We supply parts to makers of transmitters and antenna tuners. Their operators set capacitors and coils that take many turns, and must find a noted setting again.
We need a panel-mounted, hand-turned dial that drives such a part and counts its turns.

1. Show turns in tenths, up to 9,999.9, counting both ways. Figures at least 2.8 mm high.
2. Approached from either side, the same reading puts the shaft within 0.02 turn.
3. Strong radio-frequency fields must not disturb the reading. It must still show with the set switched off.
4. Pass 1 N·m from the hand to the driven part. Allow fast winding, up to 120 rpm, and stay where it is left.
5. Survive 100 N pushed sideways on whatever the fingers hold.
6. It sits on the front of existing panels, held by four M3 countersunk screws on a rectangle 43 mm wide and 73 mm high. Everything behind must pass an opening 38 x 78 mm on the same centre, whose corners stay solid within 3.5 mm of each screw's centre.
7. Front space: 65 x 100 mm, and 45 mm ahead of the panel.
8. Output: a plain 6 mm h9 shaft on the vertical centreline, 17.5 mm above the lower screws. Its tip stands 45 mm behind the panel's front face, with at least 16 mm free for the customer's coupling. The driven part has its own mounts and end stops.
9. Mass under 150 g.
10. Dry indoor equipment.
11. 1,000 a year. A middle-priced product: cost matters, but a dial that loses count is worthless.

We are a small instrument maker with sheet-metal work, turning, milling, grinding, plastics moulding, printing and finishing. Outside firms offer castings, stampings, springs, gears, electronics and catalogue hardware.

---

**1. What the hand does to it**

Two loads matter.
- Torque: 1 N·m at a grip of 15.5 mm radius takes 1000 / 15.5 = 65 N at the rim, which a whole hand can give.
- Side load: 100 N on the outermost finger hold bends the shaft and its front bearing.

Speed is no problem for the bearings. At 120 rpm a 6 mm shaft rubs at 6π x 2 = 38 mm/s, so plain greased bearings do.

**2. Counting without electricity**

An encoder and display would need a supply, a memory and screening from the transmitter's field. Mechanical figure drums need none of these and still show with the set off. There are therefore no cables, boards or sensors.

**3. A column of figures above the shaft**

The drums could lie in a row across the panel. Motion from the main shaft would then have to climb to them and turn a second corner, with another gear pair and more bearings. With the drum spindle upright, one 1:1 mitre pair does it, and the figures stand in a column.

- The spindle stands 11 mm behind the plate. That holds the 8.9 mm drum radius, a 0.2 mm gap, a 0.8 mm pane, 0.1 mm of play and the 1 mm wall in front of it.
- The driving gear sits behind the spindle. Its hub ends 12 mm from the gears' common apex, so it would not fit in the 11 mm in front.
- The window starts 17 mm above the knob's grip, which leaves room for fingers.

**4. Working torque goes straight through**

The shaft is stainless 303, 65 mm long, and runs from knob to coupling in one piece. The gears carry only the counter's drag. The weakest section in torsion is the 5 mm retaining-ring groove: 16 x 1000 / (π x 5³) = 41 MPa.

The last 19.5 mm stay at 6 mm for the coupling and the earth spring. The rest is ground to 5.96 mm to run in 6 mm reamed holes.

**5. A bearing that reaches into the knob**

A bushing flush with the plate would leave 32.5 mm from its mouth to the handle's outer end. The brass bushing runs on to 8 mm ahead of the plate, inside the hollow knob, which cuts this to 24.5 mm. At 100 N the shaft then sees 2450 / 20.8 = 118 MPa. The bushing is 14.4 mm long, and its front end stays inside the knob.

A second bearing stands in the rear leg of a U-bracket, 1.5 mm thick. Without it, side load from the coupling would act up to 40.6 mm beyond the bushing; with it, 20 mm beyond that bearing. One M9 nut clamps bracket, plate and bushing.

Grease and nylon part the shaft from the bushing, so the bearings can't be trusted to earth it. A flat fork of phosphor bronze on the rear leg does that. Its prongs are 1 mm wide, 0.5 mm thick and 10 mm long to the shaft, and stand 5.6 mm apart. The shaft spreads each by 0.2 mm, which takes 2.7 N and 330 MPa; spring-hard strip bears over 500. The buyer's earth lead goes under the fork's M3 screw, straight onto the bronze. The screw's head is 10 mm below the axis, clear of a coupling up to 20 mm across.

**6. Winding fast, and staying put**

The aluminium knob has a 31 mm knurled grip for torque and a free-turning acetal handle at 10.5 mm radius for speed. A 40 N pinch on the handle gives 40 x 10.5 = 420 N·mm, so the hardest turning is done on the grip.

A wave washer of about 6 N presses a nylon washer onto the bushing's collar. Even at 4 N and a friction of 0.1 the drag is 4 x 0.1 x 5.5 = 2.2 N·mm. Handle and screw, about 5 g, pull with 0.5 N·mm. The knob is pushed on until the shaft's end meets the floor of its bore, so turned sizes set the spring and nobody gauges it.

**7. Carrying tens without losing figure height**

Pinions on a side shaft would need teeth and a locking rim on each drum's outside. At 1.4 mm each, they leave 1.6 mm of the 4.43 mm pitch for figures. Keeping 2.8 mm would make the column about 6 mm taller. I put all the gearing inside the drums, so the whole 3.6 mm band is free. Ticks take 0.4 mm and leave 3.2 mm.

- Once a turn, a finger in the lower drum turns a pinion by 120 degrees. Nine teeth on 30 make that 36 degrees, one figure, at the next drum.
- Between carries, a face of the pinion's three-sided cam rests on a ring in the lower drum with 0.05 mm of play. Nothing drifts.
- The finger needs 28 of its drum's 36 degrees and finishes 2 before the figure, so lag is not handed up the column.
- Each pinion hangs from a thin carrier between two drums. A dowel in the case stops the carriers from turning.

**8. Keeping two gear axes together**

The gears are module 0.8 with 14 teeth. The holes for the bushing and for the counter's two pips are reamed in one jig, because they place both axes. The rear leg is bent and is no datum. A nylon washer behind the driving gear is therefore chosen from 0.3 to 1.3 mm in 0.1 steps.

**9. Making it at 1,000 a year**

- *Plate and bracket:* aluminium 5052, laser-cut. They need no tool, and the bracket's two holes on the shaft's axis are made in line after bending. A steel plate would weigh 75 g against 26 g and use up the whole mass limit.
- *Bushing, shaft, spindle, knob, handle:* turned from bar. The two shafts are ground where they run.
- *Drums (5,000 a year), pinions and carriers (4,000 each), end plates (2,000), body:* moulded. One mould makes all five drums and one makes both end plates. Bearing holes are drilled or reamed afterwards, which also removes the gates there.
- *Figures:* screen-printed in black, 3 mm high, in one turn of the drum. Seen from above they run anticlockwise, each under its tick, with 0 the first after the alignment hole. Acetal takes ink badly, so the band is flame-treated first and the ink is a two-part one.
- *Window:* laser-cut acrylic.
- *Earth spring:* laser-cut from spring-hard phosphor bronze and tumbled, as its edges rub on the shaft.
- *Bought:* the matched brass mitre pair, as 1,000 pairs don't justify bevel cutting; nuts, retaining ring, washers, shims, dowel and screws.

**10. Assembly**

1. Press the tenths drum onto the spindle. Add the lower end plate and dowel.
2. Stack pinion, carrier and drum four times, with a wire through the alignment holes to set zero.
3. Choose the shim and fit the window. Cement body and upper end plate in a jig that holds the spindle midway between the pips.
4. Slide on the counter gear and run its screw down lightly. Fit the handle to the knob.
5. Clamp bushing, plate and bracket with a gauge pin through both bearings. Stick the nose washers on with grease.
6. Fit the counter with two M3 screws and nuts, its spindle aimed at the main axis.
7. Hold driving gear and chosen washer between the legs. Feed the shaft in from the rear and snap on the ring. Push the earth spring up over the shaft, let it centre itself and screw it to the rear leg.
8. Fit friction washer, wave washer and knob. Lock the knob against the shaft's end.
9. Lock the driving gear on a 0.2 mm feeler at the rear leg. Let the counter gear down on a 0.1 mm strip and lock it.

For service, knob, ring and earth spring come off, the driving gear's screw is loosened and the shaft draws out to the rear. The counter then leaves on two screws, but its case is cemented and is replaced whole.

**11. Check against the brief**

1. Range and figures: five drums reach 9,999.9 both ways, and the figures are 3 mm high, in 3.2 mm that is clear. Met; the ink's hold on the acetal is to be tested.
2. Return: 0.1 mm of backlash at 5.6 mm radius is 1.0 degree, or 0.003 turn. The pane's 0.4 mm of side play can add 0.4 / 56 = 0.007 turn. Together that is 0.010 of the 0.02 allowed. Met by calculation, to be tested.
3. Fields and power off: met.
4. Torque: met at the shaft (41 MPa, where annealed 303 yields in shear at about 120), from the grip and not from the handle; the knob's set screw on its flat is to be tested. Holding: met against the crank's own weight (2.2 N·mm of drag to 0.5); how hard the driven part turns back must be asked of the buyer. Speed: the bearings suit it; the carry at 120 rpm is to be tested.
5. 100 N: the shaft holds, at 118 MPa by the bushing and at most 71 x 19.5 / 12.3 = 113 MPa in the ring groove, as annealed 303 yields at about 205. Plate, bracket and the handle's screw are to be tested. I estimate about 100 MPa in the plate, and the bracket alone would start to yield not far above 100 N. How the two share the load must be worked out first, and the bracket stiffened if its share is too high.
6. Panel: met, but tightly. The mechanism is 77 mm high in the 78 mm opening, so 0.5 mm is left at each end and the countersunk heads must centre the plate. It is at most 36.4 mm wide in 38, over the corners of the counter's nuts, and stays 4.8 mm from the screws' centres, where 3.5 is solid.
7. Front space: met, at 57 x 89 mm and 38.5 mm ahead.
8. Output: met, with 18.2 mm of full diameter free behind the earth spring.
9. Mass: estimated at 100 to 120 g, to be weighed.
10. Dry indoor use: met; there are no seals.
11. Cost: not costed; moulds, bought parts and labour must be added up before release. Keeping count: not shown until the carry has run for a life that the buyer must name.

Trade-offs I accept:
- The carry depends on the 5.25 mm centre distance, so its bores need a jig.
- The counter's ears keep only 0.8 mm outside their screw holes.
- The body's mould shuts at 0.5 degrees and will wear there.
- There is no reset.
- The gears' hub length must be confirmed with the supplier.

One risk I don't accept: the shaft is metal, so a live capacitor needs an insulating coupling, and with a metal one the knob could shock or burn the operator. The earth spring therefore ties the shaft to the chassis through the buyer's lead, a short braid with a toothed M3 tag. The mounting sheet calls for this lead and for the insulating coupling. Before release the earthing must be tested at the buyer's highest fault current.

design.py (build123d, millimetres) builds the pieces and their assembly, and ends with product, the parts list, where each made piece names the folder of its shop programs. Its other words: bodies: what moves as one, the first standing still; joins: how the copies of a body hold; joints: a tree, each at 0 in the pose drawn; flexible: thin and springy; couples: gears, screws, belts and cables; followers: pushed along until they touch; order: each copy with the way it comes from, and how far; show: about six seconds of the product at work; stands: false if it is held, hung or bolted down; mounted: what a wall, door or bench holds; pushed: stays until it is moved on; yearly: how many are made in a year; spec: the ratings, loads, sizes and flows of such a product.

FILE: design.py
"""Panel-mount turns counter dial: crank knob, 6 mm through shaft, mitre gears and a five-drum counter."""
from math import acos, asin, atan, cos, degrees, hypot, pi, radians, sin, tan

from build123d import *


# The plate's rear face is y = 0 and its lower edge z = 0; the knob is toward +y.
AXIS_Z = 25.5  # main shaft
SPINDLE_Y = -11
COUNTER_Z = 69
FIT = 0.04  # running clearance, taken off the shafts
LEAD_IN, BREAK = 0.3, 0.2  # chamfers
DRAFT, ROOT_R = 0.5, 0.4  # on the mouldings

# Faceplate
PLATE_W, PLATE_H, PLATE_T, PLATE_R = 57, 89, 2, 0.5
MOUNT_X, MOUNT_Z, MOUNT_D = 43, 73, 4
MOUNT_SINK_D = 6.4  # for ISO 7046 M3 countersunk screws
OPENING_W, OPENING_H, OPENING_R = 5.5, 22, 1  # one digit wide
PILOT_HOLE_D, PIP_HOLE_D = 9.5, 2.5  # reamed in one jig, for the bushing and the counter's pips: they place the mitre gears
SCREW_PITCH, SCREW_HOLE_D = 30, 3.4  # the counter's M3 screws

# Bracket
BRACKET_W, BRACKET_DEPTH, BRACKET_T = 26, 25.5, 1.5
BRACKET_ABOVE, BRACKET_BELOW, BRACKET_CORNER = 10, 19.5, 1.5
BEND_R = 1.5  # one thickness, the least that 5052 bears
JOURNAL_SINK_D = 7
BUSH_HOLE_D = 9.2

# Main shaft: its free end is 6 mm h9, for a standard shaft coupling; the rest is ground to run in reamed holes
SHAFT_D = 6
BORE_D = SHAFT_D
JOURNAL_D = BORE_D - FIT
SHAFT_REAR, SHAFT_CHAMFER = 45, 0.8
SHAFT_FRONT = 20
SHAFT_L, FREE_L = SHAFT_REAR + SHAFT_FRONT, SHAFT_REAR - BRACKET_DEPTH
FLAT_AT, FLAT_L = 2.5, 4  # set screw flats: distance from the axis and length
RING_OD, RING_T, RING_GAP = 7.4, 0.7, 4.4
GROOVE_D, GROOVE_W = 5, 0.75  # the DIN 6799 groove of a 6 mm shaft
WASHER_OD, WASHER_ID, WASHER_T = 10, 6.2, 0.8  # behind the driving gear: it sets the mounting distance and takes a push on the knob
WASHER_SPAN, WASHER_STEP = 0.5, 0.1  # it is chosen up to so much thinner or thicker, to suit the bracket as bent
END_PLAY = 0.2  # between that washer and the bracket's rear leg, where a feeler gauge reaches

# Earth spring, a flat fork on the bracket's rear leg; its screw also takes the buyer's earth lead
EARTH_T, EARTH_GAP, PRONG_W, PRONG_L, PRONG_PAST = 0.5, 5.6, 1, 10, 4  # narrower than the shaft: 2.7 N a prong
EARTH_DOWN, EARTH_FOOT = 13, 16  # its screw and its lower edge, below the shaft's axis

# Panel bushing and its nut. The bearing runs on into the knob, and a groove in it holds grease.
BUSH_THREAD, BUSH_PITCH, BUSH_L, BUSH_NOSE_D, BUSH_RUN_OUT = 9, 0.75, 6.4, 8, 1.2
BUSH_AF, BUSH_HEAD, PILOT_D, PILOT_L = 14, 2, PILOT_HOLE_D - FIT, 1.6
COLLAR_D, COLLAR_TOP, SLEEVE_D, SLEEVE_TOP = 13, 5, 9, 8  # above the plate's front
GREASE_D, GREASE_W = 6.8, 2
NUT_AF, NUT_T = 12, 2.5

# The wave washer's thrust runs on a greased nylon washer at each end of the bushing.
NOSE_WASHER_ID, NOSE_WASHER_T, CLIP_WASHER_T = 6.1, 0.5, 0.2
FRICTION_ID, FRICTION_T = 9.2, 0.8
WAVE_T, WAVE_FREE, WAVE_FITTED = 0.2, 1.8, 1.2  # 6 N; 4 to 9 N at the limits of all sizes
NOSE_Y = PLATE_T - BUSH_L
RING_Y = NOSE_Y - NOSE_WASHER_T - CLIP_WASHER_T
WAVE_Y = PLATE_T + COLLAR_TOP + FRICTION_T

# Mitre gears, a matched stock pair with bored and tapped hubs; measured from the apex of their pitch cones
MITRE_M, MITRE_TEETH, MITRE_CONE = 0.8, 14, 45
MITRE_PRESSURE, MITRE_BACKLASH, MITRE_FACE, MITRE_ROOT_W = 20, 0.1, 2.2, 0.7
HUB_D, HUB_END = 11, 12
GRUB_D, GRUB_PITCH, GRUB_AT, GRUB_L = 2.5, 0.45, 9.5, 3  # M2.5 set screws
MITRE_STEP = 360 / MITRE_TEETH
CONE_L = MITRE_M * MITRE_TEETH / 2 / sin(radians(MITRE_CONE))
TOE = 1 - MITRE_FACE / CONE_L
TIP_CONE = MITRE_CONE + degrees(atan(MITRE_M / CONE_L))
ROOT_CONE = MITRE_CONE - degrees(atan(1.25 * MITRE_M / CONE_L))
HEEL_R = hypot(CONE_L, MITRE_M) * sin(radians(TIP_CONE))
HEEL_Z = hypot(CONE_L, MITRE_M) * cos(radians(TIP_CONE))

# Counter spindle
SPINDLE_BORE_D = 3
SPINDLE_D = SPINDLE_BORE_D - FIT
SPINDLE_L, SPINDLE_END_Z = 50, 31.3
SPINDLE_FLAT_AT = 1.2
SPINDLE_GRUB = AXIS_Z + GRUB_AT - SPINDLE_END_Z

# Counter case
CASE_W, CASE_H, CASE_DEPTH, BODY_H, SEAM = 21, 24, 22.5, 18.5, 0.3
EARS_W, EAR_T = 35, 3
RIB_T, RIB_H, LUG_PITCH, LUG_R = 3.2, 2, 16, 1.3
CASE_WALL, FLOOR_T, RIM_T = 1.05, 1, 1.2
POCKET_W, POCKET_H, POCKET_DEPTH, POCKET_X, POCKET_Y = 5.4, 5, 1.7, 27, 11  # coring in the ears
PIP_D, PIP_L, PIP_NARROW = PIP_HOLE_D - FIT, 1.8, 2.1  # one pip is narrowed, so that their pitch may stray
LIP_T, LIP_TOP, LIP_PLAY, LIP_L, LIP_PITCH = 1, 3.9, 0.1, 3, 13
DOWEL_X, DOWEL_Y = 7.6, -20.2  # the dowel keeps the end plates in line and the pinion carriers from turning
DOWEL_D, DOWEL_HOLE_D = 1.5, 1.55
THRUST_D, THRUST_TOP = 5.5, 1.1
PANE_W, PANE_H, PANE_T, PANE_Y, PANE_PLAY, PANE_SLOT = 18.4, 25.8, 0.8, -1.5, 0.4, 1
GROOVE_FLOOR = (CASE_H - PANE_H - PANE_PLAY) / 2
INDEX_W, INDEX_DEPTH = 0.15, 0.3

# Drums. All gearing lies inside them, so that the whole outside is number band: 3.6 high, 5.6 a digit.
DRUMS, DIGITS, DRUM_D, BAND_H, DRUM_WEB = 5, 10, 17.8, 3.6, 0.8
TENTHS_BORE_D, DRUM_HUB_D, DRUM_HUB_L = 2.9, 4.6, 3.8
ALIGN_D, ALIGN_R, TICK_R, TICK_L = 1, 3.6, 0.25, 0.4  # the ticks leave 3.2 clear for the numerals
SHIM_OD, SHIM_T = 6, 0.25  # DIN 988, chosen in steps of 0.05 to leave the stack 0.15 of end play
DRUM_PLAY = 0.03  # a drum's share of that play: drums and carriers slide along the spindle
DIGIT = 360 / DIGITS
BAND_Z, BAND_TOP = (DRUM_HUB_L - BAND_H) / 2, (DRUM_HUB_L + BAND_H) / 2
WEB_Z, WEB_TOP = (DRUM_HUB_L - DRUM_WEB) / 2, (DRUM_HUB_L + DRUM_WEB) / 2
STACK_Z = COUNTER_Z - CASE_H / 2 + THRUST_TOP + DRUM_PLAY / 2
READING = [8, 8, 9, 9, 0]  # from the tenths upward

# Carry, a Geneva drive: once a turn a drum's finger takes the pinion round by 120 degrees, and 9 teeth on 30 move the next drum by 36.
# The finger needs only 28 of its own drum's 36 degrees and is done 2 before the digit, so that no drum hands its lag on to the next.
FINGER_L, FINGER_W, FINGER_H = 1.6, 1.1, 0.6  # it tapers, which keeps the pinion's speed nearly even
SLOTS, SLOT_W, STAR_D, HORN_R = 3, 1.2, 3.8, 0.35  # the finger slips off a slot's horn as the pinion comes home
LOCK_D, LOCK_PLAY, CAM_D, NOTCH_W, NOTCH_R = 14.5, 0.05, 5.4, 2.6, 0.8  # the ring on which a face of the pinion's cam rests between carries
CARRY_M, CARRY_PRESSURE, DRUM_TEETH, PINION_TEETH, CARRY_BACKLASH = 0.5, 20, 30, 9, 0.1
DRUM_TIP_D, DRUM_ROOT_D, PINION_D, PINION_ROOT_D = 14.6, 16.2, 5.5, 3.3
PINION_L, PINION_BORE_D, LAYER_PLAY = 2.8, 1.5, 0.15  # the cam passes over the finger, and the teeth over the ring
STAR_H = FINGER_H + LAYER_PLAY
CAM_TOP = BAND_TOP - WEB_TOP + LAYER_PLAY
CENTRES = CARRY_M * (DRUM_TEETH - PINION_TEETH) / 2
PINION_Y = SPINDLE_Y - CENTRES

# Pinion carriers, one between each two drums. Each pinion is shut in between its own drum's web and its own carrier's hood.
CARRIER_T, PINION_ROOM, PINION_FLOAT, STUB_D, STUB_L = 0.6, 0.2, 0.1, 1.4, 2.1  # the finger passes under the stub
HOOD_WALL, TAIL_W, TAIL_PAST, FORK_W = 0.7, 3, 1, 1.6
DRUM_PITCH = DRUM_HUB_L + DRUM_PLAY + CARRIER_T
HOOD_Z = WEB_TOP + PINION_L + PINION_FLOAT - DRUM_HUB_L
INDEX_FROM, INDEX_TO = (STACK_Z + z - COUNTER_Z for z in (BAND_TOP - TICK_L, DRUM_PITCH + BAND_Z))

# Knob, measured from the rim of its skirt. It is pushed on until the shaft's end meets the floor of its bore, which loads the wave washer.
KNOB_Y, KNOB_H, KNOB_D, KNOB_EDGE_R = 3, 19.5, 30, 2
GRIP_D, GRIP_H, SKIRT_BORE_D = 31, 15, 26
STOP_D, STOP_GAP = 9.5, 0.3  # a hard push ends on the bushing before the wave washer is flat
DRILLED_D, UNREAMED = BORE_D - 0.2, 0.6  # the bottom of the bore
KNOB_GRUB_D, KNOB_GRUB_PITCH, KNOB_GRUB_L, KNOB_GRUB_Y = 4, 0.7, 12, 15
SPRING_SEAT = WAVE_Y + WAVE_FITTED - KNOB_Y
STOP_FLOOR = PLATE_T + SLEEVE_TOP + STOP_GAP - KNOB_Y
BORE_FLOOR = SHAFT_FRONT - KNOB_Y
FLAT_TURN = 3 * MITRE_STEP  # the shaft's set screws face the bracket's open side when the crank is down

# Crank handle and its shoulder screw
CRANK_R, HANDLE_D, HANDLE_EDGE_R = 10.5, 9, 0.5
HANDLE_FOOT_D, HANDLE_WAIST_L, HANDLE_BORE_D, HANDLE_PLAY = 7.5, 8, 5, 0.15
SHOULDER_D, SHOULDER_L, SHOULDER_HEAD_D, SHOULDER_HEAD_L = 4.95, 12, 8, 4
CRANK_THREAD, CRANK_PITCH, CRANK_THREAD_L, CRANK_TAPPED, CRANK_DRILLED = 4, 0.7, 8, 9.2, 10.5
HANDLE_L = SHOULDER_L - 2 * HANDLE_PLAY

UP = (Align.CENTER, Align.CENTER, Align.MIN)
DOWN = (Align.CENTER, Align.CENTER, Align.MAX)


def polar(r, angle):
    return r * cos(radians(angle)), r * sin(radians(angle))


def rims(part, d):
    """The circular edges of that diameter."""
    return part.edges().filter_by(GeomType.CIRCLE).filter_by(lambda e: abs(2 * e.radius - d) < 1e-4)


def make_faceplate():
    with BuildPart() as plate:
        with BuildSketch():
            with Locations((0, PLATE_H / 2)):
                RectangleRounded(PLATE_W, PLATE_H, PLATE_R)
            with Locations((0, COUNTER_Z)):
                RectangleRounded(OPENING_W, OPENING_H, OPENING_R, mode=Mode.SUBTRACT)
                with GridLocations(SCREW_PITCH, 0, 2, 1):
                    Circle(SCREW_HOLE_D / 2, mode=Mode.SUBTRACT)
            with Locations((0, AXIS_Z)):
                Circle(PILOT_HOLE_D / 2, mode=Mode.SUBTRACT)
            with Locations((0, COUNTER_Z - POCKET_Y / 2)), GridLocations(POCKET_X, 0, 2, 1):
                Circle(PIP_HOLE_D / 2, mode=Mode.SUBTRACT)
        extrude(amount=PLATE_T)
        with Locations((0, PLATE_H / 2, PLATE_T)), GridLocations(MOUNT_X, MOUNT_Z, 2, 2):
            CounterSinkHole(MOUNT_D / 2, MOUNT_SINK_D / 2, counter_sink_angle=90)
    return plate.part


def make_bracket():
    """The origin is on the shaft's axis, in the face that lies on the plate."""
    with BuildPart() as bracket:
        with BuildSketch(Plane.YZ) as section:
            with Locations((-BRACKET_DEPTH / 2, BRACKET_ABOVE)):
                Rectangle(BRACKET_DEPTH, BRACKET_ABOVE + BRACKET_BELOW, align=(Align.CENTER, Align.MAX))
                Rectangle(BRACKET_DEPTH - 2 * BRACKET_T, BRACKET_ABOVE + BRACKET_BELOW - BRACKET_T, align=(Align.CENTER, Align.MAX), mode=Mode.SUBTRACT)
            fillet(section.vertices().group_by(Axis.Y)[1], BEND_R)
            fillet(section.vertices().group_by(Axis.Y)[0], BEND_R + BRACKET_T)
        extrude(amount=BRACKET_W / 2, both=True)
        chamfer(bracket.edges().filter_by(Axis.Y).group_by(Axis.Z)[-1], BRACKET_CORNER)
        with Locations(Plane.XZ.offset(BRACKET_DEPTH)):
            CounterSinkHole(BORE_D / 2, JOURNAL_SINK_D / 2, depth=2 * BRACKET_T, counter_sink_angle=90)
        with Locations(Plane.XZ):
            Hole(BUSH_HOLE_D / 2, depth=2 * BRACKET_T)
        with Locations(rearward(-BRACKET_DEPTH, -EARTH_DOWN)):
            Hole(SCREW_HOLE_D / 2, depth=2 * BRACKET_T)
    return bracket.part


def make_earth_spring():
    """The origin is on the shaft's axis, in the face that lies on the bracket. Drawn as cut, so that its prongs press on the shaft."""
    with BuildPart() as spring:
        with BuildSketch() as fork:
            with Locations((0, PRONG_PAST)):
                Rectangle(EARTH_GAP + 2 * PRONG_W, PRONG_PAST + EARTH_FOOT, align=(Align.CENTER, Align.MAX))
                Rectangle(EARTH_GAP, PRONG_PAST + PRONG_L, align=(Align.CENTER, Align.MAX), mode=Mode.SUBTRACT)
            fillet(fork.vertices().group_by(Axis.Y)[1], ROOT_R)
            chamfer(fork.vertices().group_by(Axis.Y)[-1].sort_by(Axis.X)[1:3], LEAD_IN)
            with Locations((0, -EARTH_DOWN)):
                Circle(SCREW_HOLE_D / 2, mode=Mode.SUBTRACT)
        extrude(amount=EARTH_T)
    return spring.part


def hexagon_blank(af, height):
    """A hexagon from z = 0 up, its corners chamfered at 30 degrees on top."""
    corner = af / 2 / cos(radians(30))
    with BuildPart() as blank:
        with BuildSketch():
            RegularPolygon(af / 2, 6, major_radius=False)
        extrude(amount=height)
        with BuildSketch(Plane.XZ):
            start = af / 2 - LEAD_IN
            Polygon((start, height), (corner + 1, height - (corner + 1 - start) * tan(radians(30))), (corner + 1, height), align=None)
        revolve(axis=Axis.Z, mode=Mode.SUBTRACT)
    return blank.part


def make_panel_bushing():
    """The head bears on z = 0."""
    head = hexagon_blank(BUSH_AF, BUSH_HEAD)
    with BuildPart() as bushing:
        Cylinder(BUSH_THREAD / 2, BUSH_L, align=DOWN)
        chamfer(bushing.edges().sort_by(Axis.Z)[0], (BUSH_THREAD - BUSH_NOSE_D) / 2)
        Cylinder(PILOT_D / 2, PILOT_L, align=DOWN)
        chamfer(rims(bushing, PILOT_D).sort_by(Axis.Z)[0], BREAK)
        add(head)
        Cylinder(COLLAR_D / 2, COLLAR_TOP, align=UP)
        Cylinder(SLEEVE_D / 2, SLEEVE_TOP, align=UP)
        chamfer(rims(bushing, SLEEVE_D).sort_by(Axis.Z)[-1], LEAD_IN)
        Hole(BORE_D / 2)
        chamfer(rims(bushing, BORE_D), BREAK)
        Cylinder(GREASE_D / 2, GREASE_W, align=UP, mode=Mode.SUBTRACT)
    return bushing.part


def make_main_shaft():
    """From the coupling end at z = 0; both flats face +y."""
    with BuildPart() as shaft:
        Cylinder(JOURNAL_D / 2, SHAFT_L, align=UP)
        Cylinder(SHAFT_D / 2, FREE_L, align=UP)
        ends = shaft.edges().filter_by(GeomType.CIRCLE).sort_by(Axis.Z)
        chamfer([ends[0], ends[-1]], SHAFT_CHAMFER)
        with BuildSketch(Plane.XY.offset(SHAFT_REAR + RING_Y - RING_T)):
            Circle(BORE_D)
            Circle(GROOVE_D / 2, mode=Mode.SUBTRACT)
        extrude(amount=GROOVE_W, mode=Mode.SUBTRACT)
        with Locations(*[(0, FLAT_AT, z) for z in shaft_flats()]):
            Box(BORE_D, BORE_D, FLAT_L, align=(Align.CENTER, Align.MIN, Align.CENTER), mode=Mode.SUBTRACT)
    return shaft.part


def shaft_flats():
    """Where the set screws of the driving gear and the knob stand along the shaft."""
    return SHAFT_REAR + SPINDLE_Y - GRUB_AT, SHAFT_REAR + KNOB_GRUB_Y


def make_spindle():
    """From the gear end at z = 0; the flat faces +y. It is knurled under the tenths drum."""
    with BuildPart() as spindle:
        Cylinder(SPINDLE_D / 2, SPINDLE_L, align=UP)
        chamfer(rims(spindle, SPINDLE_D), LEAD_IN)
        with Locations((0, SPINDLE_FLAT_AT, SPINDLE_GRUB)):
            Box(SPINDLE_BORE_D, SPINDLE_BORE_D, FLAT_L, align=(Align.CENTER, Align.MIN, Align.CENTER), mode=Mode.SUBTRACT)
    return spindle.part


def make_counter_body():
    """A hat section, open toward the plate at z = 0 and at both ends. Two pips locate it in the plate."""
    with BuildPart() as body:
        with BuildSketch():
            Rectangle(EARS_W, BODY_H)
        extrude(amount=EAR_T, taper=DRAFT)
        chamfer(body.edges().group_by(Axis.Z)[-1], BREAK)
        with BuildSketch():
            Rectangle(CASE_W, BODY_H)
        extrude(amount=CASE_DEPTH, taper=DRAFT)
        chamfer(body.edges().group_by(Axis.Z)[-1], SEAM)
        with BuildSketch():
            Rectangle(CASE_W - 2 * CASE_WALL, CASE_H)
        extrude(amount=CASE_DEPTH - CASE_WALL, taper=DRAFT, mode=Mode.SUBTRACT)
        corners = body.edges().filter_by(Axis.Y).filter_by(lambda edge: abs(edge.center().X) < CASE_W / 2)
        fillet(corners.filter_by_position(Axis.Z, EAR_T - 0.1, CASE_DEPTH - CASE_WALL + 0.1), ROOT_R)
        with BuildSketch():
            with GridLocations(POCKET_X, POCKET_Y, 2, 2):
                RectangleRounded(POCKET_W, POCKET_H, CASE_WALL)
        extrude(amount=POCKET_DEPTH, mode=Mode.SUBTRACT)
        with GridLocations(SCREW_PITCH, 0, 2, 1):
            Hole(SCREW_HOLE_D / 2)
        with Locations((0, -POCKET_Y / 2, POCKET_DEPTH)), GridLocations(POCKET_X, 0, 2, 1):
            Cylinder(PIP_D / 2, POCKET_DEPTH + PIP_L, align=DOWN)
        chamfer(body.edges().group_by(Axis.Z)[0], LEAD_IN)
        with Locations((POCKET_X / 2, -POCKET_Y / 2, POCKET_DEPTH)), GridLocations(PIP_NARROW + 1, 0, 2, 1):
            Box(1, PIP_D, POCKET_DEPTH + PIP_L, align=DOWN, mode=Mode.SUBTRACT)
    return body.part


def case_plan(inset, beyond=0):
    """The case's outline seen from its end, inset at the sides and the rear, and run on beyond the front."""
    depth = CASE_DEPTH - inset
    front, rear = (CASE_W / 2 - inset + y * tan(radians(DRAFT)) for y in (beyond, -depth))
    return (front, beyond), (-front, beyond), (-rear, -depth), (rear, -depth)


def make_end_plate():
    """A tray with its outer face on z = 0. Both rear corners have a hole for the dowel, so that it serves at either end."""
    rim_h = (CASE_H - BODY_H) / 2
    with BuildPart() as plate:
        # The rear corners and the outer edges are broken like the body's
        with BuildSketch(Plane.XY.offset(SEAM)) as plan:
            Polygon(*case_plan(0), align=None)
            chamfer(plan.vertices().group_by(Axis.Y)[0], SEAM)
        extrude(amount=LIP_TOP, taper=DRAFT)
        extrude(plan.sketch, amount=-SEAM, taper=45)
        split(bisect_by=Plane.XY.offset(rim_h).rotated((-DRAFT, 0, 0)), keep=Keep.BOTTOM)
        # The seam groove round the sides and the rear
        chamfer(plate.faces().sort_by(Axis.Z)[-1].edges().sort_by(Axis.Y)[:-1], SEAM)
        with BuildSketch(Plane.XY.offset(LIP_TOP)):
            Polygon(*case_plan(RIM_T, beyond=1), align=None)
        extrude(amount=FLOOR_T - LIP_TOP, taper=DRAFT, mode=Mode.SUBTRACT)
        # Lips that locate the body
        with BuildSketch(Plane.XY.offset(FLOOR_T)):
            with Locations((0, SPINDLE_Y)), GridLocations(0, LIP_PITCH, 1, 2):
                Rectangle(CASE_W, LIP_L)
            with Locations((0, -CASE_DEPTH)):
                Rectangle(LIP_L, LIP_PITCH)
            Polygon(*case_plan(CASE_WALL + LIP_PLAY), align=None, mode=Mode.INTERSECT)
            Polygon(*case_plan(CASE_WALL + LIP_PLAY + LIP_T), align=None, mode=Mode.SUBTRACT)
        extrude(amount=LIP_TOP - FLOOR_T, taper=DRAFT)
        chamfer(plate.edges().group_by(Axis.Z)[-1], BREAK)
        # Outer rib, grooved from inside for the window; one mould serves both ends, so the lower plate has it too
        with BuildSketch(Plane.XY.offset(SEAM)):
            Rectangle(CASE_W, RIB_T, align=(Align.CENTER, Align.MAX))
            with Locations((0, -RIB_T)), GridLocations(LUG_PITCH, 0, 2, 1):
                Circle(LUG_R)
            Polygon(*case_plan(0), align=None, mode=Mode.INTERSECT)
        extrude(amount=-SEAM - RIB_H)
        with BuildSketch(Plane.XY.offset(GROOVE_FLOOR)):
            with Locations((0, PANE_Y)):
                Rectangle(PANE_W + PANE_PLAY, PANE_SLOT)
        extrude(amount=LIP_TOP - GROOVE_FLOOR, taper=-DRAFT, mode=Mode.SUBTRACT)
        mouth = plate.edges().filter_by(lambda edge: abs(edge.center().Z - FLOOR_T) < 0.01 and abs(edge.center().Y - PANE_Y) < PANE_SLOT)
        chamfer(mouth.sort_by(SortBy.LENGTH)[-2:], LEAD_IN)  # a lead-in for the window
        # The boss that carries the drums
        with Locations((0, SPINDLE_Y)):
            Cylinder(THRUST_D / 2, THRUST_TOP, align=UP)
            Hole(SPINDLE_BORE_D / 2)
        with Locations((0, DOWEL_Y)), GridLocations(2 * DOWEL_X, 0, 2, 1):
            Hole(DOWEL_HOLE_D / 2)
    return plate.part


def make_window():
    """Clear, with a short index line engraved in its inner face, over the ticks of the tenths drum."""
    with BuildPart() as window:
        Box(PANE_W, PANE_H, PANE_T, align=UP)
        with Locations((0, (INDEX_FROM + INDEX_TO) / 2, PANE_T)):
            Box(INDEX_W, INDEX_TO - INDEX_FROM, INDEX_DEPTH, align=DOWN, mode=Mode.SUBTRACT)
    return window.part


def spur_tooth(teeth, tip_d, thinning):
    """One involute tooth of the carry gearing, on +x, reaching in to the axis."""
    pitch_r = CARRY_M * teeth / 2
    base_r = pitch_r * cos(radians(CARRY_PRESSURE))

    def involute(r):
        angle = acos(base_r / r)
        return tan(angle) - angle

    def flank(r):
        return polar(r, degrees((pi * CARRY_M / 2 - thinning) / 2 / pitch_r + involute(pitch_r) - involute(r)))

    foot, waist, tip = flank(base_r), flank((base_r + tip_d / 2) / 2), flank(tip_d / 2)
    with BuildSketch() as tooth:
        with BuildLine():
            Line((0, 0), foot)
            ThreePointArc(foot, waist, tip)
            mirror(about=Plane.XZ)
            ThreePointArc(tip, (tip_d / 2, 0), (tip[0], -tip[1]))
        make_face()
    return tooth.sketch


def make_tenths_drum():
    """A band on a web. Under the web are the inner teeth; over it the locking ring, with the carry finger on +x and a notch above the finger."""
    gap = spur_tooth(DRUM_TEETH, DRUM_ROOT_D, -CARRY_BACKLASH)
    with BuildPart() as wheel:
        with Locations((0, 0, BAND_Z)):
            Cone(DRUM_D / 2, DRUM_D / 2 - BAND_H * tan(radians(DRAFT)), BAND_H, align=UP)
        with BuildSketch(Plane.XY.offset(WEB_Z)):
            Circle(DRUM_TIP_D / 2)
            with PolarLocations(0, DRUM_TEETH):
                add(gap)
        extrude(amount=-WEB_Z, mode=Mode.SUBTRACT)
        with BuildSketch(Plane.XY.offset(WEB_TOP)) as ring:
            Circle(LOCK_D / 2)
            with Locations((LOCK_D / 2, 0)):
                Ellipse(FINGER_L, FINGER_W / 2, mode=Mode.SUBTRACT)
            fillet(ring.vertices().group_by(Axis.X)[-1], BREAK)
        extrude(amount=FINGER_H, mode=Mode.SUBTRACT)
        with BuildSketch(Plane.XY.offset(WEB_TOP + FINGER_H)) as notched:
            Circle(LOCK_D / 2)
            RectangleRounded(DRUM_ROOT_D / 2, NOTCH_W, NOTCH_R, align=(Align.MIN, Align.CENTER))
            fillet(notched.vertices().group_by(Axis.X)[0], BREAK)
        extrude(amount=BAND_H, mode=Mode.SUBTRACT)
        Cylinder(DRUM_HUB_D / 2, DRUM_HUB_L, align=UP)
        fillet(rims(wheel, DRUM_HUB_D).sort_by(Axis.Z)[1:3], BREAK)
        # A short tick for each digit, at the band's upper edge
        with Locations((0, 0, BAND_TOP)), PolarLocations(DRUM_D / 2, DIGITS, DIGIT / 2):
            Cylinder(TICK_R, TICK_L, align=DOWN, mode=Mode.SUBTRACT)
        Hole(TENTHS_BORE_D / 2)
        chamfer(rims(wheel, TENTHS_BORE_D).sort_by(Axis.Z)[0], BREAK)
        with Locations((-ALIGN_R, 0)):
            Hole(ALIGN_D / 2)
    return wheel.part


def make_drum():
    """The same moulding, reamed to run on the spindle: play in this bore would slacken the lock and the mesh."""
    moulding = make_tenths_drum()
    with BuildPart() as wheel:
        add(moulding)
        Hole(SPINDLE_BORE_D / 2)
    return wheel.part


def make_pinion():
    """From below: the slotted star that the finger drives, the three-sided locking cam, and the teeth. At rest +x faces the ring."""
    tooth = spur_tooth(PINION_TEETH, PINION_D, 0)
    with BuildPart() as pinion:
        # Each face of the cam follows the locking ring
        with BuildSketch(Plane.XY.offset(STAR_H)):
            Circle(CAM_D / 2)
            for k in range(SLOTS):
                with Locations(polar(CENTRES, 180 + k * 360 / SLOTS)):
                    Circle(LOCK_D / 2 - LOCK_PLAY, mode=Mode.INTERSECT)
        extrude(amount=CAM_TOP - STAR_H)
        # A slot under each corner of the cam
        with BuildSketch(Plane.XY.offset(STAR_H)) as star:
            Circle(STAR_D / 2)
            with PolarLocations(0, SLOTS, 180):
                Rectangle(STAR_D, SLOT_W, align=(Align.MIN, Align.CENTER), mode=Mode.SUBTRACT)
            fillet(star.vertices().sort_by_distance((0, 0, 0))[SLOTS:], HORN_R)
        extrude(amount=-STAR_H)
        with BuildSketch(Plane.XY.offset(CAM_TOP)):
            Circle(PINION_ROOT_D / 2)
            with PolarLocations(0, PINION_TEETH, 180):
                add(tooth)
        extrude(amount=PINION_L - CAM_TOP)
        with Locations((0, 0, PINION_L)):
            CounterSinkHole(PINION_BORE_D / 2, PINION_BORE_D / 2 + BREAK, counter_sink_angle=90)
    return pinion.part


def make_pinion_carrier():
    """A disc on the spindle, whose forked tail stands on the dowel. A hood bridges the pinion's opening and carries its stub."""
    opening_r = PINION_D / 2 + PINION_ROOM
    fork_y = DOWEL_Y - SPINDLE_Y
    with BuildPart() as carrier:
        with BuildSketch():
            Circle(DRUM_D / 2)
            with Locations((-DOWEL_X, fork_y - TAIL_PAST)):
                RectangleRounded(TAIL_W, DRUM_D / 2, BREAK, align=(Align.CENTER, Align.MIN))
            with Locations((-DOWEL_X, fork_y - TAIL_PAST + BREAK)):
                SlotCenterToCenter(2 * TAIL_PAST, FORK_W, rotation=90, mode=Mode.SUBTRACT)
        extrude(amount=CARRIER_T)
        # The hood stays clear of the hub and the teeth of the drum above
        with BuildSketch():
            with Locations((0, -CENTRES)):
                Circle(opening_r + HOOD_WALL)
            Circle(DRUM_TIP_D / 2 - PINION_ROOM, mode=Mode.INTERSECT)
            Circle(DRUM_HUB_D / 2 + 2 * PINION_ROOM, mode=Mode.SUBTRACT)
        extrude(amount=HOOD_Z + CARRIER_T)
        with Locations((0, -CENTRES, HOOD_Z)):
            Cylinder(opening_r, HOOD_Z, align=DOWN, mode=Mode.SUBTRACT)
            Cylinder(STUB_D / 2, STUB_L, align=DOWN)
        chamfer(rims(carrier, STUB_D).sort_by(Axis.Z)[0], BREAK)
        Hole(SPINDLE_BORE_D / 2)
        with Locations(polar(ALIGN_R, 90 - DIGIT / 2)):
            Hole(ALIGN_D / 2)
    return carrier.part


def make_knob():
    """Open at z = 0, with the crank on -y. The grip has a straight knurl."""
    with BuildPart() as knob:
        Cylinder(GRIP_D / 2, GRIP_H, align=UP)
        chamfer(rims(knob, GRIP_D).sort_by(Axis.Z)[0], LEAD_IN)
        with Locations((0, 0, GRIP_H)):
            Cone(GRIP_D / 2, KNOB_D / 2, (GRIP_D - KNOB_D) / 2, align=UP)
        Cylinder(KNOB_D / 2, KNOB_H, align=UP)
        fillet(rims(knob, KNOB_D).sort_by(Axis.Z)[-1], KNOB_EDGE_R)
        for d, floor in ((SKIRT_BORE_D, SPRING_SEAT), (STOP_D, STOP_FLOOR), (BORE_D, BORE_FLOOR - UNREAMED), (DRILLED_D, BORE_FLOOR)):
            Cylinder(d / 2, floor, align=UP, mode=Mode.SUBTRACT)
        chamfer(rims(knob, BORE_D).sort_by(Axis.Z)[0], LEAD_IN)
        with Locations((0, -CRANK_R, KNOB_H)):
            Hole(CRANK_THREAD / 2, depth=CRANK_TAPPED)
            Hole((CRANK_THREAD - CRANK_PITCH) / 2, depth=CRANK_DRILLED)
        with Locations(Location((0, 0, KNOB_GRUB_Y - KNOB_Y), (0, 0, FLAT_TURN))):
            Cylinder(KNOB_GRUB_D / 2, GRIP_D, rotation=(-90, 0, 0), align=UP, mode=Mode.SUBTRACT)
    return knob.part


def make_handle():
    with BuildPart() as handle:
        with BuildSketch(Plane.XZ):
            Polygon((0, 0), (HANDLE_FOOT_D / 2, 0), (HANDLE_D / 2, HANDLE_WAIST_L), (HANDLE_D / 2, HANDLE_L), (0, HANDLE_L), align=None)
        revolve(axis=Axis.Z)
        fillet(rims(handle, HANDLE_D).sort_by(Axis.Z)[-1], HANDLE_EDGE_R)
        Hole(HANDLE_BORE_D / 2)
    return handle.part


# Bought parts


def mitre_flank():
    """One flank of the gap on +x, in the plane z = 1: the root's corner, then the spherical involute out past the tip."""
    base = asin(sin(radians(MITRE_CONE)) * cos(radians(MITRE_PRESSURE)))

    def unrolled(cone):
        return acos(cos(cone) / cos(base)) / sin(base) - acos(tan(base) / tan(cone))

    half_gap = (pi * MITRE_M + MITRE_BACKLASH) / 2 / (MITRE_M * MITRE_TEETH) - unrolled(radians(MITRE_CONE))
    first, last = base + radians(0.3), radians(TIP_CONE + 1)
    cones = [first + (last - first) * k / 4 for k in range(5)]
    root = (tan(radians(ROOT_CONE)), MITRE_ROOT_W / 2 / (CONE_L * cos(radians(ROOT_CONE))))
    return [root] + [polar(tan(cone), degrees(half_gap + unrolled(cone))) for cone in cones]


def mitre_outline(bore):
    """Radius and height round the blank: front cone, tip cone, back cone and hub."""
    toe_r, toe_z = TOE * HEEL_R, TOE * HEEL_Z
    return [(bore / 2, toe_z + toe_r - bore / 2), (toe_r, toe_z), (HEEL_R, HEEL_Z), (HUB_D / 2, HEEL_Z + HEEL_R - HUB_D / 2),
            (HUB_D / 2, HUB_END - BREAK), (HUB_D / 2 - BREAK, HUB_END), (bore / 2 + BREAK, HUB_END), (bore / 2, HUB_END - BREAK)]


def mitre_gear(bore):
    """The apex is the origin. A tooth and the set screw lie on +y; the gaps run out into the hub."""
    with BuildPart() as gap:
        for z in (TOE * HEEL_Z - 1, GRUB_AT - 1):
            root, *curve = [(x * z, y * z) for x, y in mitre_flank()]
            with BuildSketch(Plane.XY.offset(z)):
                with BuildLine():
                    Polyline((root[0], 0), root, curve[0])
                    Spline(*curve)
                    Line(curve[-1], (curve[-1][0], 0))
                    mirror(about=Plane.XZ)
                make_face()
        loft(ruled=True)
    with BuildPart() as gear:
        with BuildSketch(Plane.XZ):
            Polygon(*mitre_outline(bore), align=None)
        revolve(axis=Axis.Z)
        with PolarLocations(0, MITRE_TEETH):
            add(gap.part, mode=Mode.SUBTRACT)
        with Locations((0, 0, GRUB_AT)):
            Cylinder(GRUB_D / 2, HUB_D, rotation=(-90, 0, 0), align=UP, mode=Mode.SUBTRACT)
    return gear.part


def make_driving_gear():
    return mitre_gear(BORE_D)


def make_counter_gear():
    return mitre_gear(SPINDLE_BORE_D)


def hex_socket(top, af, depth):
    with BuildPart() as socket:
        with BuildSketch(Plane.XY.offset(top)):
            RegularPolygon(af / 2, 6, major_radius=False)
        extrude(amount=-depth)
    return socket.part


def hex_nut(d, af, height):
    half = hexagon_blank(af, height / 2)
    with BuildPart() as nut:
        with Locations((0, 0, height / 2)):
            add(half)
        mirror(about=Plane.XY.offset(height / 2))
        Hole(d / 2)
    return nut.part


def set_screw(d, length, key):
    socket = hex_socket(0, key, 0.4 * length)
    with BuildPart() as screw:
        Cylinder(d / 2, length, align=DOWN)
        chamfer(rims(screw, d).sort_by(Axis.Z)[0], 0.12 * d)
        add(socket, mode=Mode.SUBTRACT)
    return screw.part


def make_gear_set_screw():
    return set_screw(GRUB_D, GRUB_L, 1.3)


def make_knob_set_screw():
    return set_screw(KNOB_GRUB_D, KNOB_GRUB_L, 2)


def make_bushing_nut():
    return hex_nut(BUSH_THREAD, NUT_AF, NUT_T)


def make_counter_nut():
    return hex_nut(3, 5.5, 2.4)  # ISO 4032 M3


def make_counter_screw():
    with BuildPart() as screw:  # ISO 7045 M3 x 8
        Cylinder(2.8, 2.4, align=UP)
        fillet(screw.edges().sort_by(Axis.Z)[-1], 1.3)
        Cylinder(1.5, 8, align=DOWN)
        chamfer(screw.edges().sort_by(Axis.Z)[0], 0.36)
        with BuildSketch(Plane.XY.offset(2.4)):
            Rectangle(2.8, 0.6)
            Rectangle(0.6, 2.8)
        extrude(amount=-1.4, mode=Mode.SUBTRACT)
    return screw.part


def make_shoulder_screw():
    """The shoulder bears on z = 0; the thread is M4."""
    socket = hex_socket(SHOULDER_L + SHOULDER_HEAD_L, 2.5, 2.5)
    with BuildPart() as screw:
        Cylinder(CRANK_THREAD / 2, CRANK_THREAD_L, align=DOWN)
        Cylinder(SHOULDER_D / 2, SHOULDER_L, align=UP)
        with Locations((0, 0, SHOULDER_L)):
            Cylinder(SHOULDER_HEAD_D / 2, SHOULDER_HEAD_L, align=UP)
        ends = screw.edges().filter_by(GeomType.CIRCLE).sort_by(Axis.Z)
        chamfer([ends[0], ends[-1]], LEAD_IN)
        add(socket, mode=Mode.SUBTRACT)
    return screw.part


def make_retaining_ring():
    """A crescent ring, open toward +x."""
    with BuildPart() as clip:
        Cylinder(RING_OD / 2, RING_T, align=UP)
        Hole(GROOVE_D / 2)
        Box(RING_OD, RING_GAP, RING_T, align=(Align.MIN, Align.CENTER, Align.MIN), mode=Mode.SUBTRACT)
    return clip.part


def flat_washer(outside, bore, thickness):
    with BuildPart() as washer:
        Cylinder(outside / 2, thickness, align=UP)
        Hole(bore / 2)
    return washer.part


def make_thrust_washer():
    return flat_washer(WASHER_OD, WASHER_ID, WASHER_T)


def make_nose_washer():
    return flat_washer(BUSH_NOSE_D, NOSE_WASHER_ID, NOSE_WASHER_T)


def make_clip_washer():
    """It turns with the retaining ring, and keeps the ring's ends off the nylon."""
    return flat_washer(BUSH_NOSE_D, BORE_D, CLIP_WASHER_T)


def make_friction_washer():
    return flat_washer(COLLAR_D, FRICTION_ID, FRICTION_T)


def make_shim():
    return flat_washer(SHIM_OD, SPINDLE_BORE_D, SHIM_T)


def make_wave_washer():
    """Drawn at its free height, so that it presses: its smooth crown on the nylon washer, its tips on the knob, with which it turns."""
    span = COLLAR_D / 2 + WAVE_T / 2
    with BuildPart() as washer:
        with BuildSketch(Plane.XZ):
            with BuildLine():
                under = ThreePointArc((-span, WAVE_FREE - WAVE_T), (0, 0), (span, WAVE_FREE - WAVE_T))
                over = ThreePointArc((-span, WAVE_FREE), (0, WAVE_T), (span, WAVE_FREE))
                Line(under @ 0, over @ 0)
                Line(under @ 1, over @ 1)
            make_face()
        extrude(amount=COLLAR_D, both=True)
        Cylinder(COLLAR_D / 2, COLLAR_D, mode=Mode.INTERSECT)
        Hole(FRICTION_ID / 2)
    return washer.part


def make_case_dowel():
    with BuildPart() as pin:
        Cylinder(DOWEL_D / 2, CASE_H, align=UP)
        chamfer(rims(pin, DOWEL_D), 0.15)
    return pin.part


def forward(y, z=AXIS_Z, x=0):
    """A piece's z points to the front, and its y up."""
    return Location(Plane((x, y, z), x_dir=(-1, 0, 0), z_dir=(0, 1, 0)))


def rearward(y, z=AXIS_Z, x=0):
    """A piece's z points to the rear, and its y up."""
    return Location(Plane((x, y, z), x_dir=(1, 0, 0), z_dir=(0, -1, 0)))


def on_flat(along, flat_at, length):
    """A set screw that stands on a flat facing +y."""
    return Location((0, flat_at + length, along), (-90, 0, 0))


def drum_place(k):
    """The finger passes the pinion, at the rear, halfway between 9 and 0; counting up is clockwise from above."""
    return Location((0, SPINDLE_Y, STACK_Z + k * DRUM_PITCH), (0, 0, 270 + (DIGITS - 0.5 - READING[k]) * DIGIT))


def over_drum(k):
    return Location((0, SPINDLE_Y, STACK_Z + k * DRUM_PITCH + DRUM_HUB_L + DRUM_PLAY / 2))


def pinion_place(k):
    """It floats between the web of the drum below and the hood."""
    return Location((0, PINION_Y, STACK_Z + (k - 1) * DRUM_PITCH + WEB_TOP + PINION_FLOAT / 2), (0, 0, 270))

GEAR_TURN = -90  # puts a gap of the counter gear over the driving gear's top tooth, and its set screw on +x
KNOB_FACE_Y = KNOB_Y + KNOB_H
CRANK_Z = AXIS_Z - CRANK_R
STAGES = range(1, DRUMS)

if __name__ == "__main__":
    end_plate, number_drum, pinion, carrier = make_end_plate(), make_drum(), make_pinion(), make_pinion_carrier()
    gear_set_screw, counter_screw, counter_nut = make_gear_set_screw(), make_counter_screw(), make_counter_nut()
    counter_gear_place = Location((0, SPINDLE_Y, AXIS_Z), (0, 0, GEAR_TURN))
    driving_gear_place = rearward(SPINDLE_Y) * Rot(0, 0, -FLAT_TURN)
    assembly = Compound(children=[
        forward(0, 0) * make_faceplate(),  # Faceplate-1
        Location((0, 0, AXIS_Z)) * make_bracket(),  # Bracket-1
        forward(PLATE_T) * make_panel_bushing(),  # Panel bushing-1
        rearward(-BRACKET_T) * make_bushing_nut(),  # Bushing nut-1
        forward(-SHAFT_REAR) * Rot(0, 0, FLAT_TURN) * make_main_shaft(),  # Main shaft-1
        rearward(NOSE_Y) * make_nose_washer(),  # Nose washer-1
        rearward(NOSE_Y - NOSE_WASHER_T) * make_clip_washer(),  # Clip washer-1
        rearward(RING_Y) * Rot(0, 0, 180) * make_retaining_ring(),  # Retaining ring-1
        driving_gear_place * make_driving_gear(),  # Driving gear-1
        driving_gear_place * on_flat(GRUB_AT, FLAT_AT, GRUB_L) * gear_set_screw,  # Gear set screw-1
        rearward(BRACKET_T - BRACKET_DEPTH + END_PLAY + WASHER_T) * make_thrust_washer(),  # Thrust washer-1
        forward(PLATE_T + COLLAR_TOP) * make_friction_washer(),  # Friction washer-1
        forward(WAVE_Y + (WAVE_FITTED - WAVE_FREE) / 2) * make_wave_washer(),  # Wave washer-1
        forward(KNOB_Y) * make_knob(),  # Knob-1
        forward(KNOB_GRUB_Y) * Rot(0, 0, FLAT_TURN) * on_flat(0, FLAT_AT, KNOB_GRUB_L) * make_knob_set_screw(),  # Knob set screw-1
        forward(KNOB_FACE_Y, CRANK_Z) * make_shoulder_screw(),  # Shoulder screw-1
        forward(KNOB_FACE_Y + HANDLE_PLAY, CRANK_Z) * make_handle(),  # Handle-1
        rearward(0, COUNTER_Z) * make_counter_body(),  # Counter body-1
        Location((0, 0, COUNTER_Z - CASE_H / 2)) * end_plate,  # End plate-1
        Location((0, 0, COUNTER_Z + CASE_H / 2), (0, 180, 0)) * end_plate,  # End plate-2
        rearward(PANE_Y + PANE_T / 2, COUNTER_Z) * make_window(),  # Window-1
        Location((-DOWEL_X, DOWEL_Y, COUNTER_Z - CASE_H / 2)) * make_case_dowel(),  # Case dowel-1
        Location((0, SPINDLE_Y, SPINDLE_END_Z), (0, 0, GEAR_TURN)) * make_spindle(),  # Spindle-1
        counter_gear_place * make_counter_gear(),  # Counter gear-1
        counter_gear_place * on_flat(GRUB_AT, SPINDLE_FLAT_AT, GRUB_L) * gear_set_screw,  # Gear set screw-2
        drum_place(0) * make_tenths_drum(),  # Tenths drum-1
        *[drum_place(k) * number_drum for k in STAGES],  # Drum
        over_drum(DRUMS - 1) * make_shim(),  # Shim-1
        *[pinion_place(k) * pinion for k in STAGES],  # Pinion
        *[over_drum(k - 1) * carrier for k in STAGES],  # Pinion carrier
        *[forward(PLATE_T, COUNTER_Z, side * SCREW_PITCH / 2) * counter_screw for side in (-1, 1)],  # Counter screw
        *[rearward(-EAR_T, COUNTER_Z, side * SCREW_PITCH / 2) * Rot(0, 0, turn) * counter_nut for side, turn in ((-1, 0), (1, 25))],  # Counter nut
        rearward(-BRACKET_DEPTH) * make_earth_spring(),  # Earth spring-1
        rearward(-BRACKET_DEPTH - EARTH_T, AXIS_Z - EARTH_DOWN) * counter_screw,  # Counter screw-3
        forward(BRACKET_T - BRACKET_DEPTH, AXIS_Z - EARTH_DOWN) * counter_nut,  # Counter nut-3
    ])


def made(folder, material, finish, **more):
    return {"folder": folder, "material": material, "finish": finish, **more}


def thread(male, d, pitch, start, end):
    return {"male": male, "d": d, "pitch": pitch, "from": start, "to": end}


def stock_mitre(bore):
    return {"bought": f"brass mitre gear, module {MITRE_M}, {MITRE_TEETH} teeth, {MITRE_PRESSURE} deg, bore {bore} H8, hub tapped M{GRUB_D}",
            "material": "brass C360", "finish": "brass", "threads": [thread(False, GRUB_D, GRUB_PITCH, [0, HUB_D / 2, GRUB_AT], [0, bore / 2, GRUB_AT])]}


def hinge(name, on, moves, at, axis, **more):
    return {"name": name, "type": "hinge", "on": on, "moves": moves, "at": at, "axis": axis, **more}


def put(copy, way=None, travel=0):
    return {"put": [copy], "from": way, "travel": travel} if way else {"put": [copy]}


def crank(angle, seconds, **more):
    """The handle stays upright between the fingers."""
    return {"move": {"tune": angle, "handle": -angle}, "seconds": seconds, **more}


ABOVE, BELOW, FRONT, REAR = [0, 0, 1], [0, 0, -1], [0, 1, 0], [0, -1, 0]
RIGHT, OVER_FLATS = [1, 0, 0], [sin(radians(FLAT_TURN)), 0, cos(radians(FLAT_TURN))]

# The dial is turned by hand: it has no motor, supply, board or cable.
product = {
    "name": "Turns counter dial",
    "yearly": 1000,
    "pieces": {
        "Faceplate": made("faceplate", "aluminium 5052-H32", "#16181a paint"),
        "Bracket": made("bracket", "aluminium 5052-H32", "aluminium"),
        "Earth spring": made("earth_spring", "phosphor bronze C510", "brass", flexible=True),
        "Panel bushing": made("panel_bushing", "brass C360", "nickel", threads=[thread(True, BUSH_THREAD, BUSH_PITCH, [0, 0, -BUSH_L], [0, 0, -PILOT_L - BUSH_RUN_OUT])]),
        "Main shaft": made("main_shaft", "stainless steel 303", "stainless steel"),
        "Spindle": made("spindle", "stainless steel 303", "stainless steel"),
        "Counter body": made("counter_body", "ABS", "black plastic"),
        "End plate": made("end_plate", "ABS", "black plastic"),
        "Window": made("window", "acrylic", "clear"),
        "Tenths drum": made("tenths_drum", "acetal (POM)", "white plastic"),
        "Drum": made("drum", "acetal (POM)", "white plastic"),
        "Pinion": made("pinion", "PA6", "#d9d2b8 plastic"),
        "Pinion carrier": made("pinion_carrier", "PA6", "black plastic"),
        "Knob": made("knob", "aluminium 6061-T6", "black anodised"),
        "Handle": made("handle", "acetal (POM)", "black plastic"),
        "Driving gear": stock_mitre(BORE_D),
        "Counter gear": stock_mitre(SPINDLE_BORE_D),
        "Bushing nut": {"bought": "panel nut M9x0.75, 12 across flats", "material": "brass", "finish": "nickel",
                        "threads": [thread(False, BUSH_THREAD, BUSH_PITCH, [0, 0, 0], [0, 0, NUT_T])]},
        "Retaining ring": {"bought": "crescent retaining clip for a 6 mm shaft", "material": "stainless spring steel 301", "finish": "stainless steel", "flexible": True},
        "Thrust washer": {"bought": f"nylon shim washer {WASHER_ID} x {WASHER_OD} x {WASHER_T}, chosen from {WASHER_T - WASHER_SPAN:g} to {WASHER_T + WASHER_SPAN:g} "
                                    f"in steps of {WASHER_STEP}", "material": "PA6", "finish": "white plastic"},
        "Nose washer": {"bought": "nylon washer 6.1 x 8 x 0.5", "material": "PA6", "finish": "black plastic"},
        "Clip washer": {"bought": "shim ring 6 x 8 x 0.2", "material": "stainless spring steel 301", "finish": "stainless steel"},
        "Friction washer": {"bought": "nylon washer 9.2 x 13 x 0.8", "material": "PA6", "finish": "white plastic"},
        "Wave washer": {"bought": "single-wave spring washer 9.2 x 13 x 0.2, about 6 N", "material": "stainless spring steel 301", "finish": "stainless steel",
                        "flexible": True},
        "Gear set screw": {"bought": "ISO4026 M2.5x3", "finish": "blackened steel"},
        "Knob set screw": {"bought": "ISO4026 M4x12", "finish": "blackened steel"},
        "Shoulder screw": {"bought": "shoulder screw 5 x 12, M4, 12.9, with locking patch", "material": "alloy steel 42CrMo4", "finish": "blackened steel",
                           "threads": [thread(True, CRANK_THREAD, CRANK_PITCH, [0, 0, 0], [0, 0, -CRANK_THREAD_L])]},
        "Shim": {"bought": "shim ring DIN 988 3 x 6 x 0.25", "material": "stainless spring steel 301", "finish": "stainless steel"},
        "Case dowel": {"bought": "ISO2338 1.5x24"},
        "Counter screw": {"bought": "ISO7045 M3x8", "finish": "blackened steel"},
        "Counter nut": {"bought": "ISO4032 M3", "finish": "zinc steel"},
    },
    "bodies": {
        "frame": ["Faceplate-1"],
        "main shaft": ["Main shaft-1", "Retaining ring-1", "Clip washer-1", "Driving gear-1", "Gear set screw-1", "Thrust washer-1",
                       "Wave washer-1", "Knob-1", "Knob set screw-1", "Shoulder screw-1"],  # the washers are loose on the shaft
        "handle": ["Handle-1"],
        "spindle": ["Spindle-1", "Counter gear-1", "Gear set screw-2", "Tenths drum-1"],
        **{f"pinion {k}": [f"Pinion-{k}"] for k in STAGES},
        **{f"drum {k}": [f"Drum-{k}"] for k in STAGES},
    },
    # The set screws and the bushing nut go in with thread locker. The two nuts that hold the counter bear on ABS: 0.12 N m, and a dab of varnish.
    # The earth spring's nut bears on the bracket: 0.5 N m, and no varnish, as the buyer undoes it to fit the earth lead.
    # Lithium grease goes on both shaft bearings, the bushing's groove, the nylon washers and the mitre teeth; the counter runs dry.
    "joins": [
        ["Retaining ring-1", "Main shaft-1", "snap"],
        ["Tenths drum-1", "Spindle-1", "press"],
        ["Case dowel-1", "End plate-1", "glue"],
        ["Case dowel-1", "End plate-2", "glue"],
        ["End plate-1", "Counter body-1", "glue"],
        ["End plate-2", "Counter body-1", "glue"],
    ],
    "joints": [
        hinge("tune", "frame", "main shaft", [0, 0, AXIS_Z], REAR, holds_by=["Wave washer-1", "Friction washer-1"]),
        hinge("handle", "main shaft", "handle", [0, KNOB_FACE_Y + SHOULDER_L / 2, CRANK_Z], REAR),
        hinge("tenths", "frame", "spindle", [0, SPINDLE_Y, COUNTER_Z], BELOW),
        *[hinge(f"carry {k}", "frame", f"pinion {k}", [0, PINION_Y, STACK_Z + k * DRUM_PITCH], BELOW) for k in STAGES],
        *[hinge(f"digit {k}", "frame", f"drum {k}", [0, SPINDLE_Y, STACK_Z + k * DRUM_PITCH + DRUM_HUB_L / 2], BELOW) for k in STAGES],
    ],
    "couples": [{"follows": "tenths", "drive": "tune", "ratio": 1, "between": ["Counter gear-1", "Driving gear-1"]}],  # clockwise at the knob counts up
    # Each pinion waits for the finger of the drum below it, and then moves the drum above by one digit.
    "followers": [follower for k in STAGES for follower in (
        {"joint": f"carry {k}", "between": [f"Pinion-{k}", f"Drum-{k - 1}" if k > 1 else "Tenths drum-1"], "pushed": True},
        {"joint": f"digit {k}", "between": [f"Drum-{k}", f"Pinion-{k}"], "pushed": True},
    )],
    "order": [
        {"group": "counter", "steps": [
            put("Spindle-1"),
            put("Tenths drum-1", ABOVE, 26),
            put("End plate-1", BELOW, 32),
            put("Case dowel-1", ABOVE, 26),
            # A pinion stands on the web below it until its carrier's stub finds its bore; a wire through the alignment holes sets the drums to zero.
            *[put(f"{piece}-{k}", ABOVE, 24) for k in STAGES for piece in ("Pinion", "Pinion carrier", "Drum")],
            put("Shim-1", ABOVE, 4),
            put("Window-1", ABOVE, 28),
            # Cemented in a jig that takes the body by its pips and holds the spindle midway between them, with all front faces on one flat.
            put("Counter body-1", ABOVE, 26),
            put("End plate-2", ABOVE, 8),
            put("Counter gear-1", BELOW, 10),
            put("Gear set screw-2", RIGHT, 16),  # run down lightly on its flat, and locked once the mesh is set
        ]},
        {"group": "crank knob", "steps": [
            put("Knob-1"),
            put("Handle-1", FRONT, 8),
            put("Shoulder screw-1", FRONT, 24),
        ]},
        put("Faceplate-1"),
        put("Panel bushing-1", FRONT, 10),
        put("Bracket-1", REAR, 8),
        {"put": ["Bushing nut-1"], "path": [[0, -5, 0], [0, 0, 20]]},  # tightened with a gauge pin through both bearings
        put("Nose washer-1", ABOVE, 20),  # the washers stick in their grease
        put("Clip washer-1", ABOVE, 20),
        {"put": ["@counter"], "path": [[0, -3, 0], [0, 0, 62]]},  # its pips enter the plate
        {"put": ["Counter screw-1", "Counter screw-2"], "from": FRONT, "travel": 12},
        {"put": ["Counter nut-1", "Counter nut-2"], "from": REAR, "travel": 24},  # tightened with the spindle aimed at the main axis
        {"put": ["Driving gear-1"], "path": [[0, 0, -4], [36, 0, 0]]},
        # Gauged from the spindle to the rear leg: the thickest washer that leaves the gear its mounting distance and the end play.
        put("Thrust washer-1", RIGHT, 35),
        put("Main shaft-1", REAR, 48),
        put("Retaining ring-1", RIGHT, 35),
        put("Earth spring-1", BELOW, 30),  # it centres itself on the shaft before its screw is tightened
        put("Counter screw-3", REAR, 12),
        {"put": ["Counter nut-3"], "path": [[0, 7, 0], [30, 0, 0]]},
        put("Friction washer-1", FRONT, 16),
        put("Wave washer-1", FRONT, 16),
        put("@crank knob", FRONT, 20),
        put("Knob set screw-1", OVER_FLATS, 16),  # locked with the knob pressed home on the shaft's end
        # Locked on a feeler gauge at the rear leg; then the counter gear is let down into mesh on a 0.1 strip, and locked.
        put("Gear set screw-1", OVER_FLATS, 12),
    ],
    "show": [
        crank(36, 0.2),
        crank(72, 0.7, steady=True),
        crank(402, 0.6),
        crank(409, 0.8, steady=True),
        crank(412, 0.7, steady=True),
        crank(421, 4, steady=True),
        crank(426, 0.7, steady=True),
        crank(756, 0.6),
        crank(432, 0.6),
    ],
    "stands": False,  # four M3 countersunk screws, packed loose, hold it in the customer's panel
    "mounted": ["Faceplate-1"],
    "spec": {
        "size": [PLATE_W, None, PLATE_H],
        "grams": 100,
        "loads": [
            # From a hand round the knob's grip to the coupling; the gears carry only the counter's drag. Fingers on the crank give 0.4 N m.
            {"joint": "tune", "newton_metres": 1},
            {"on": "Handle-1", "newtons": 100, "way": BELOW},  # a hand's full force on the crank; bushing and plate take it, as the bracket gives way
        ],
    },
}
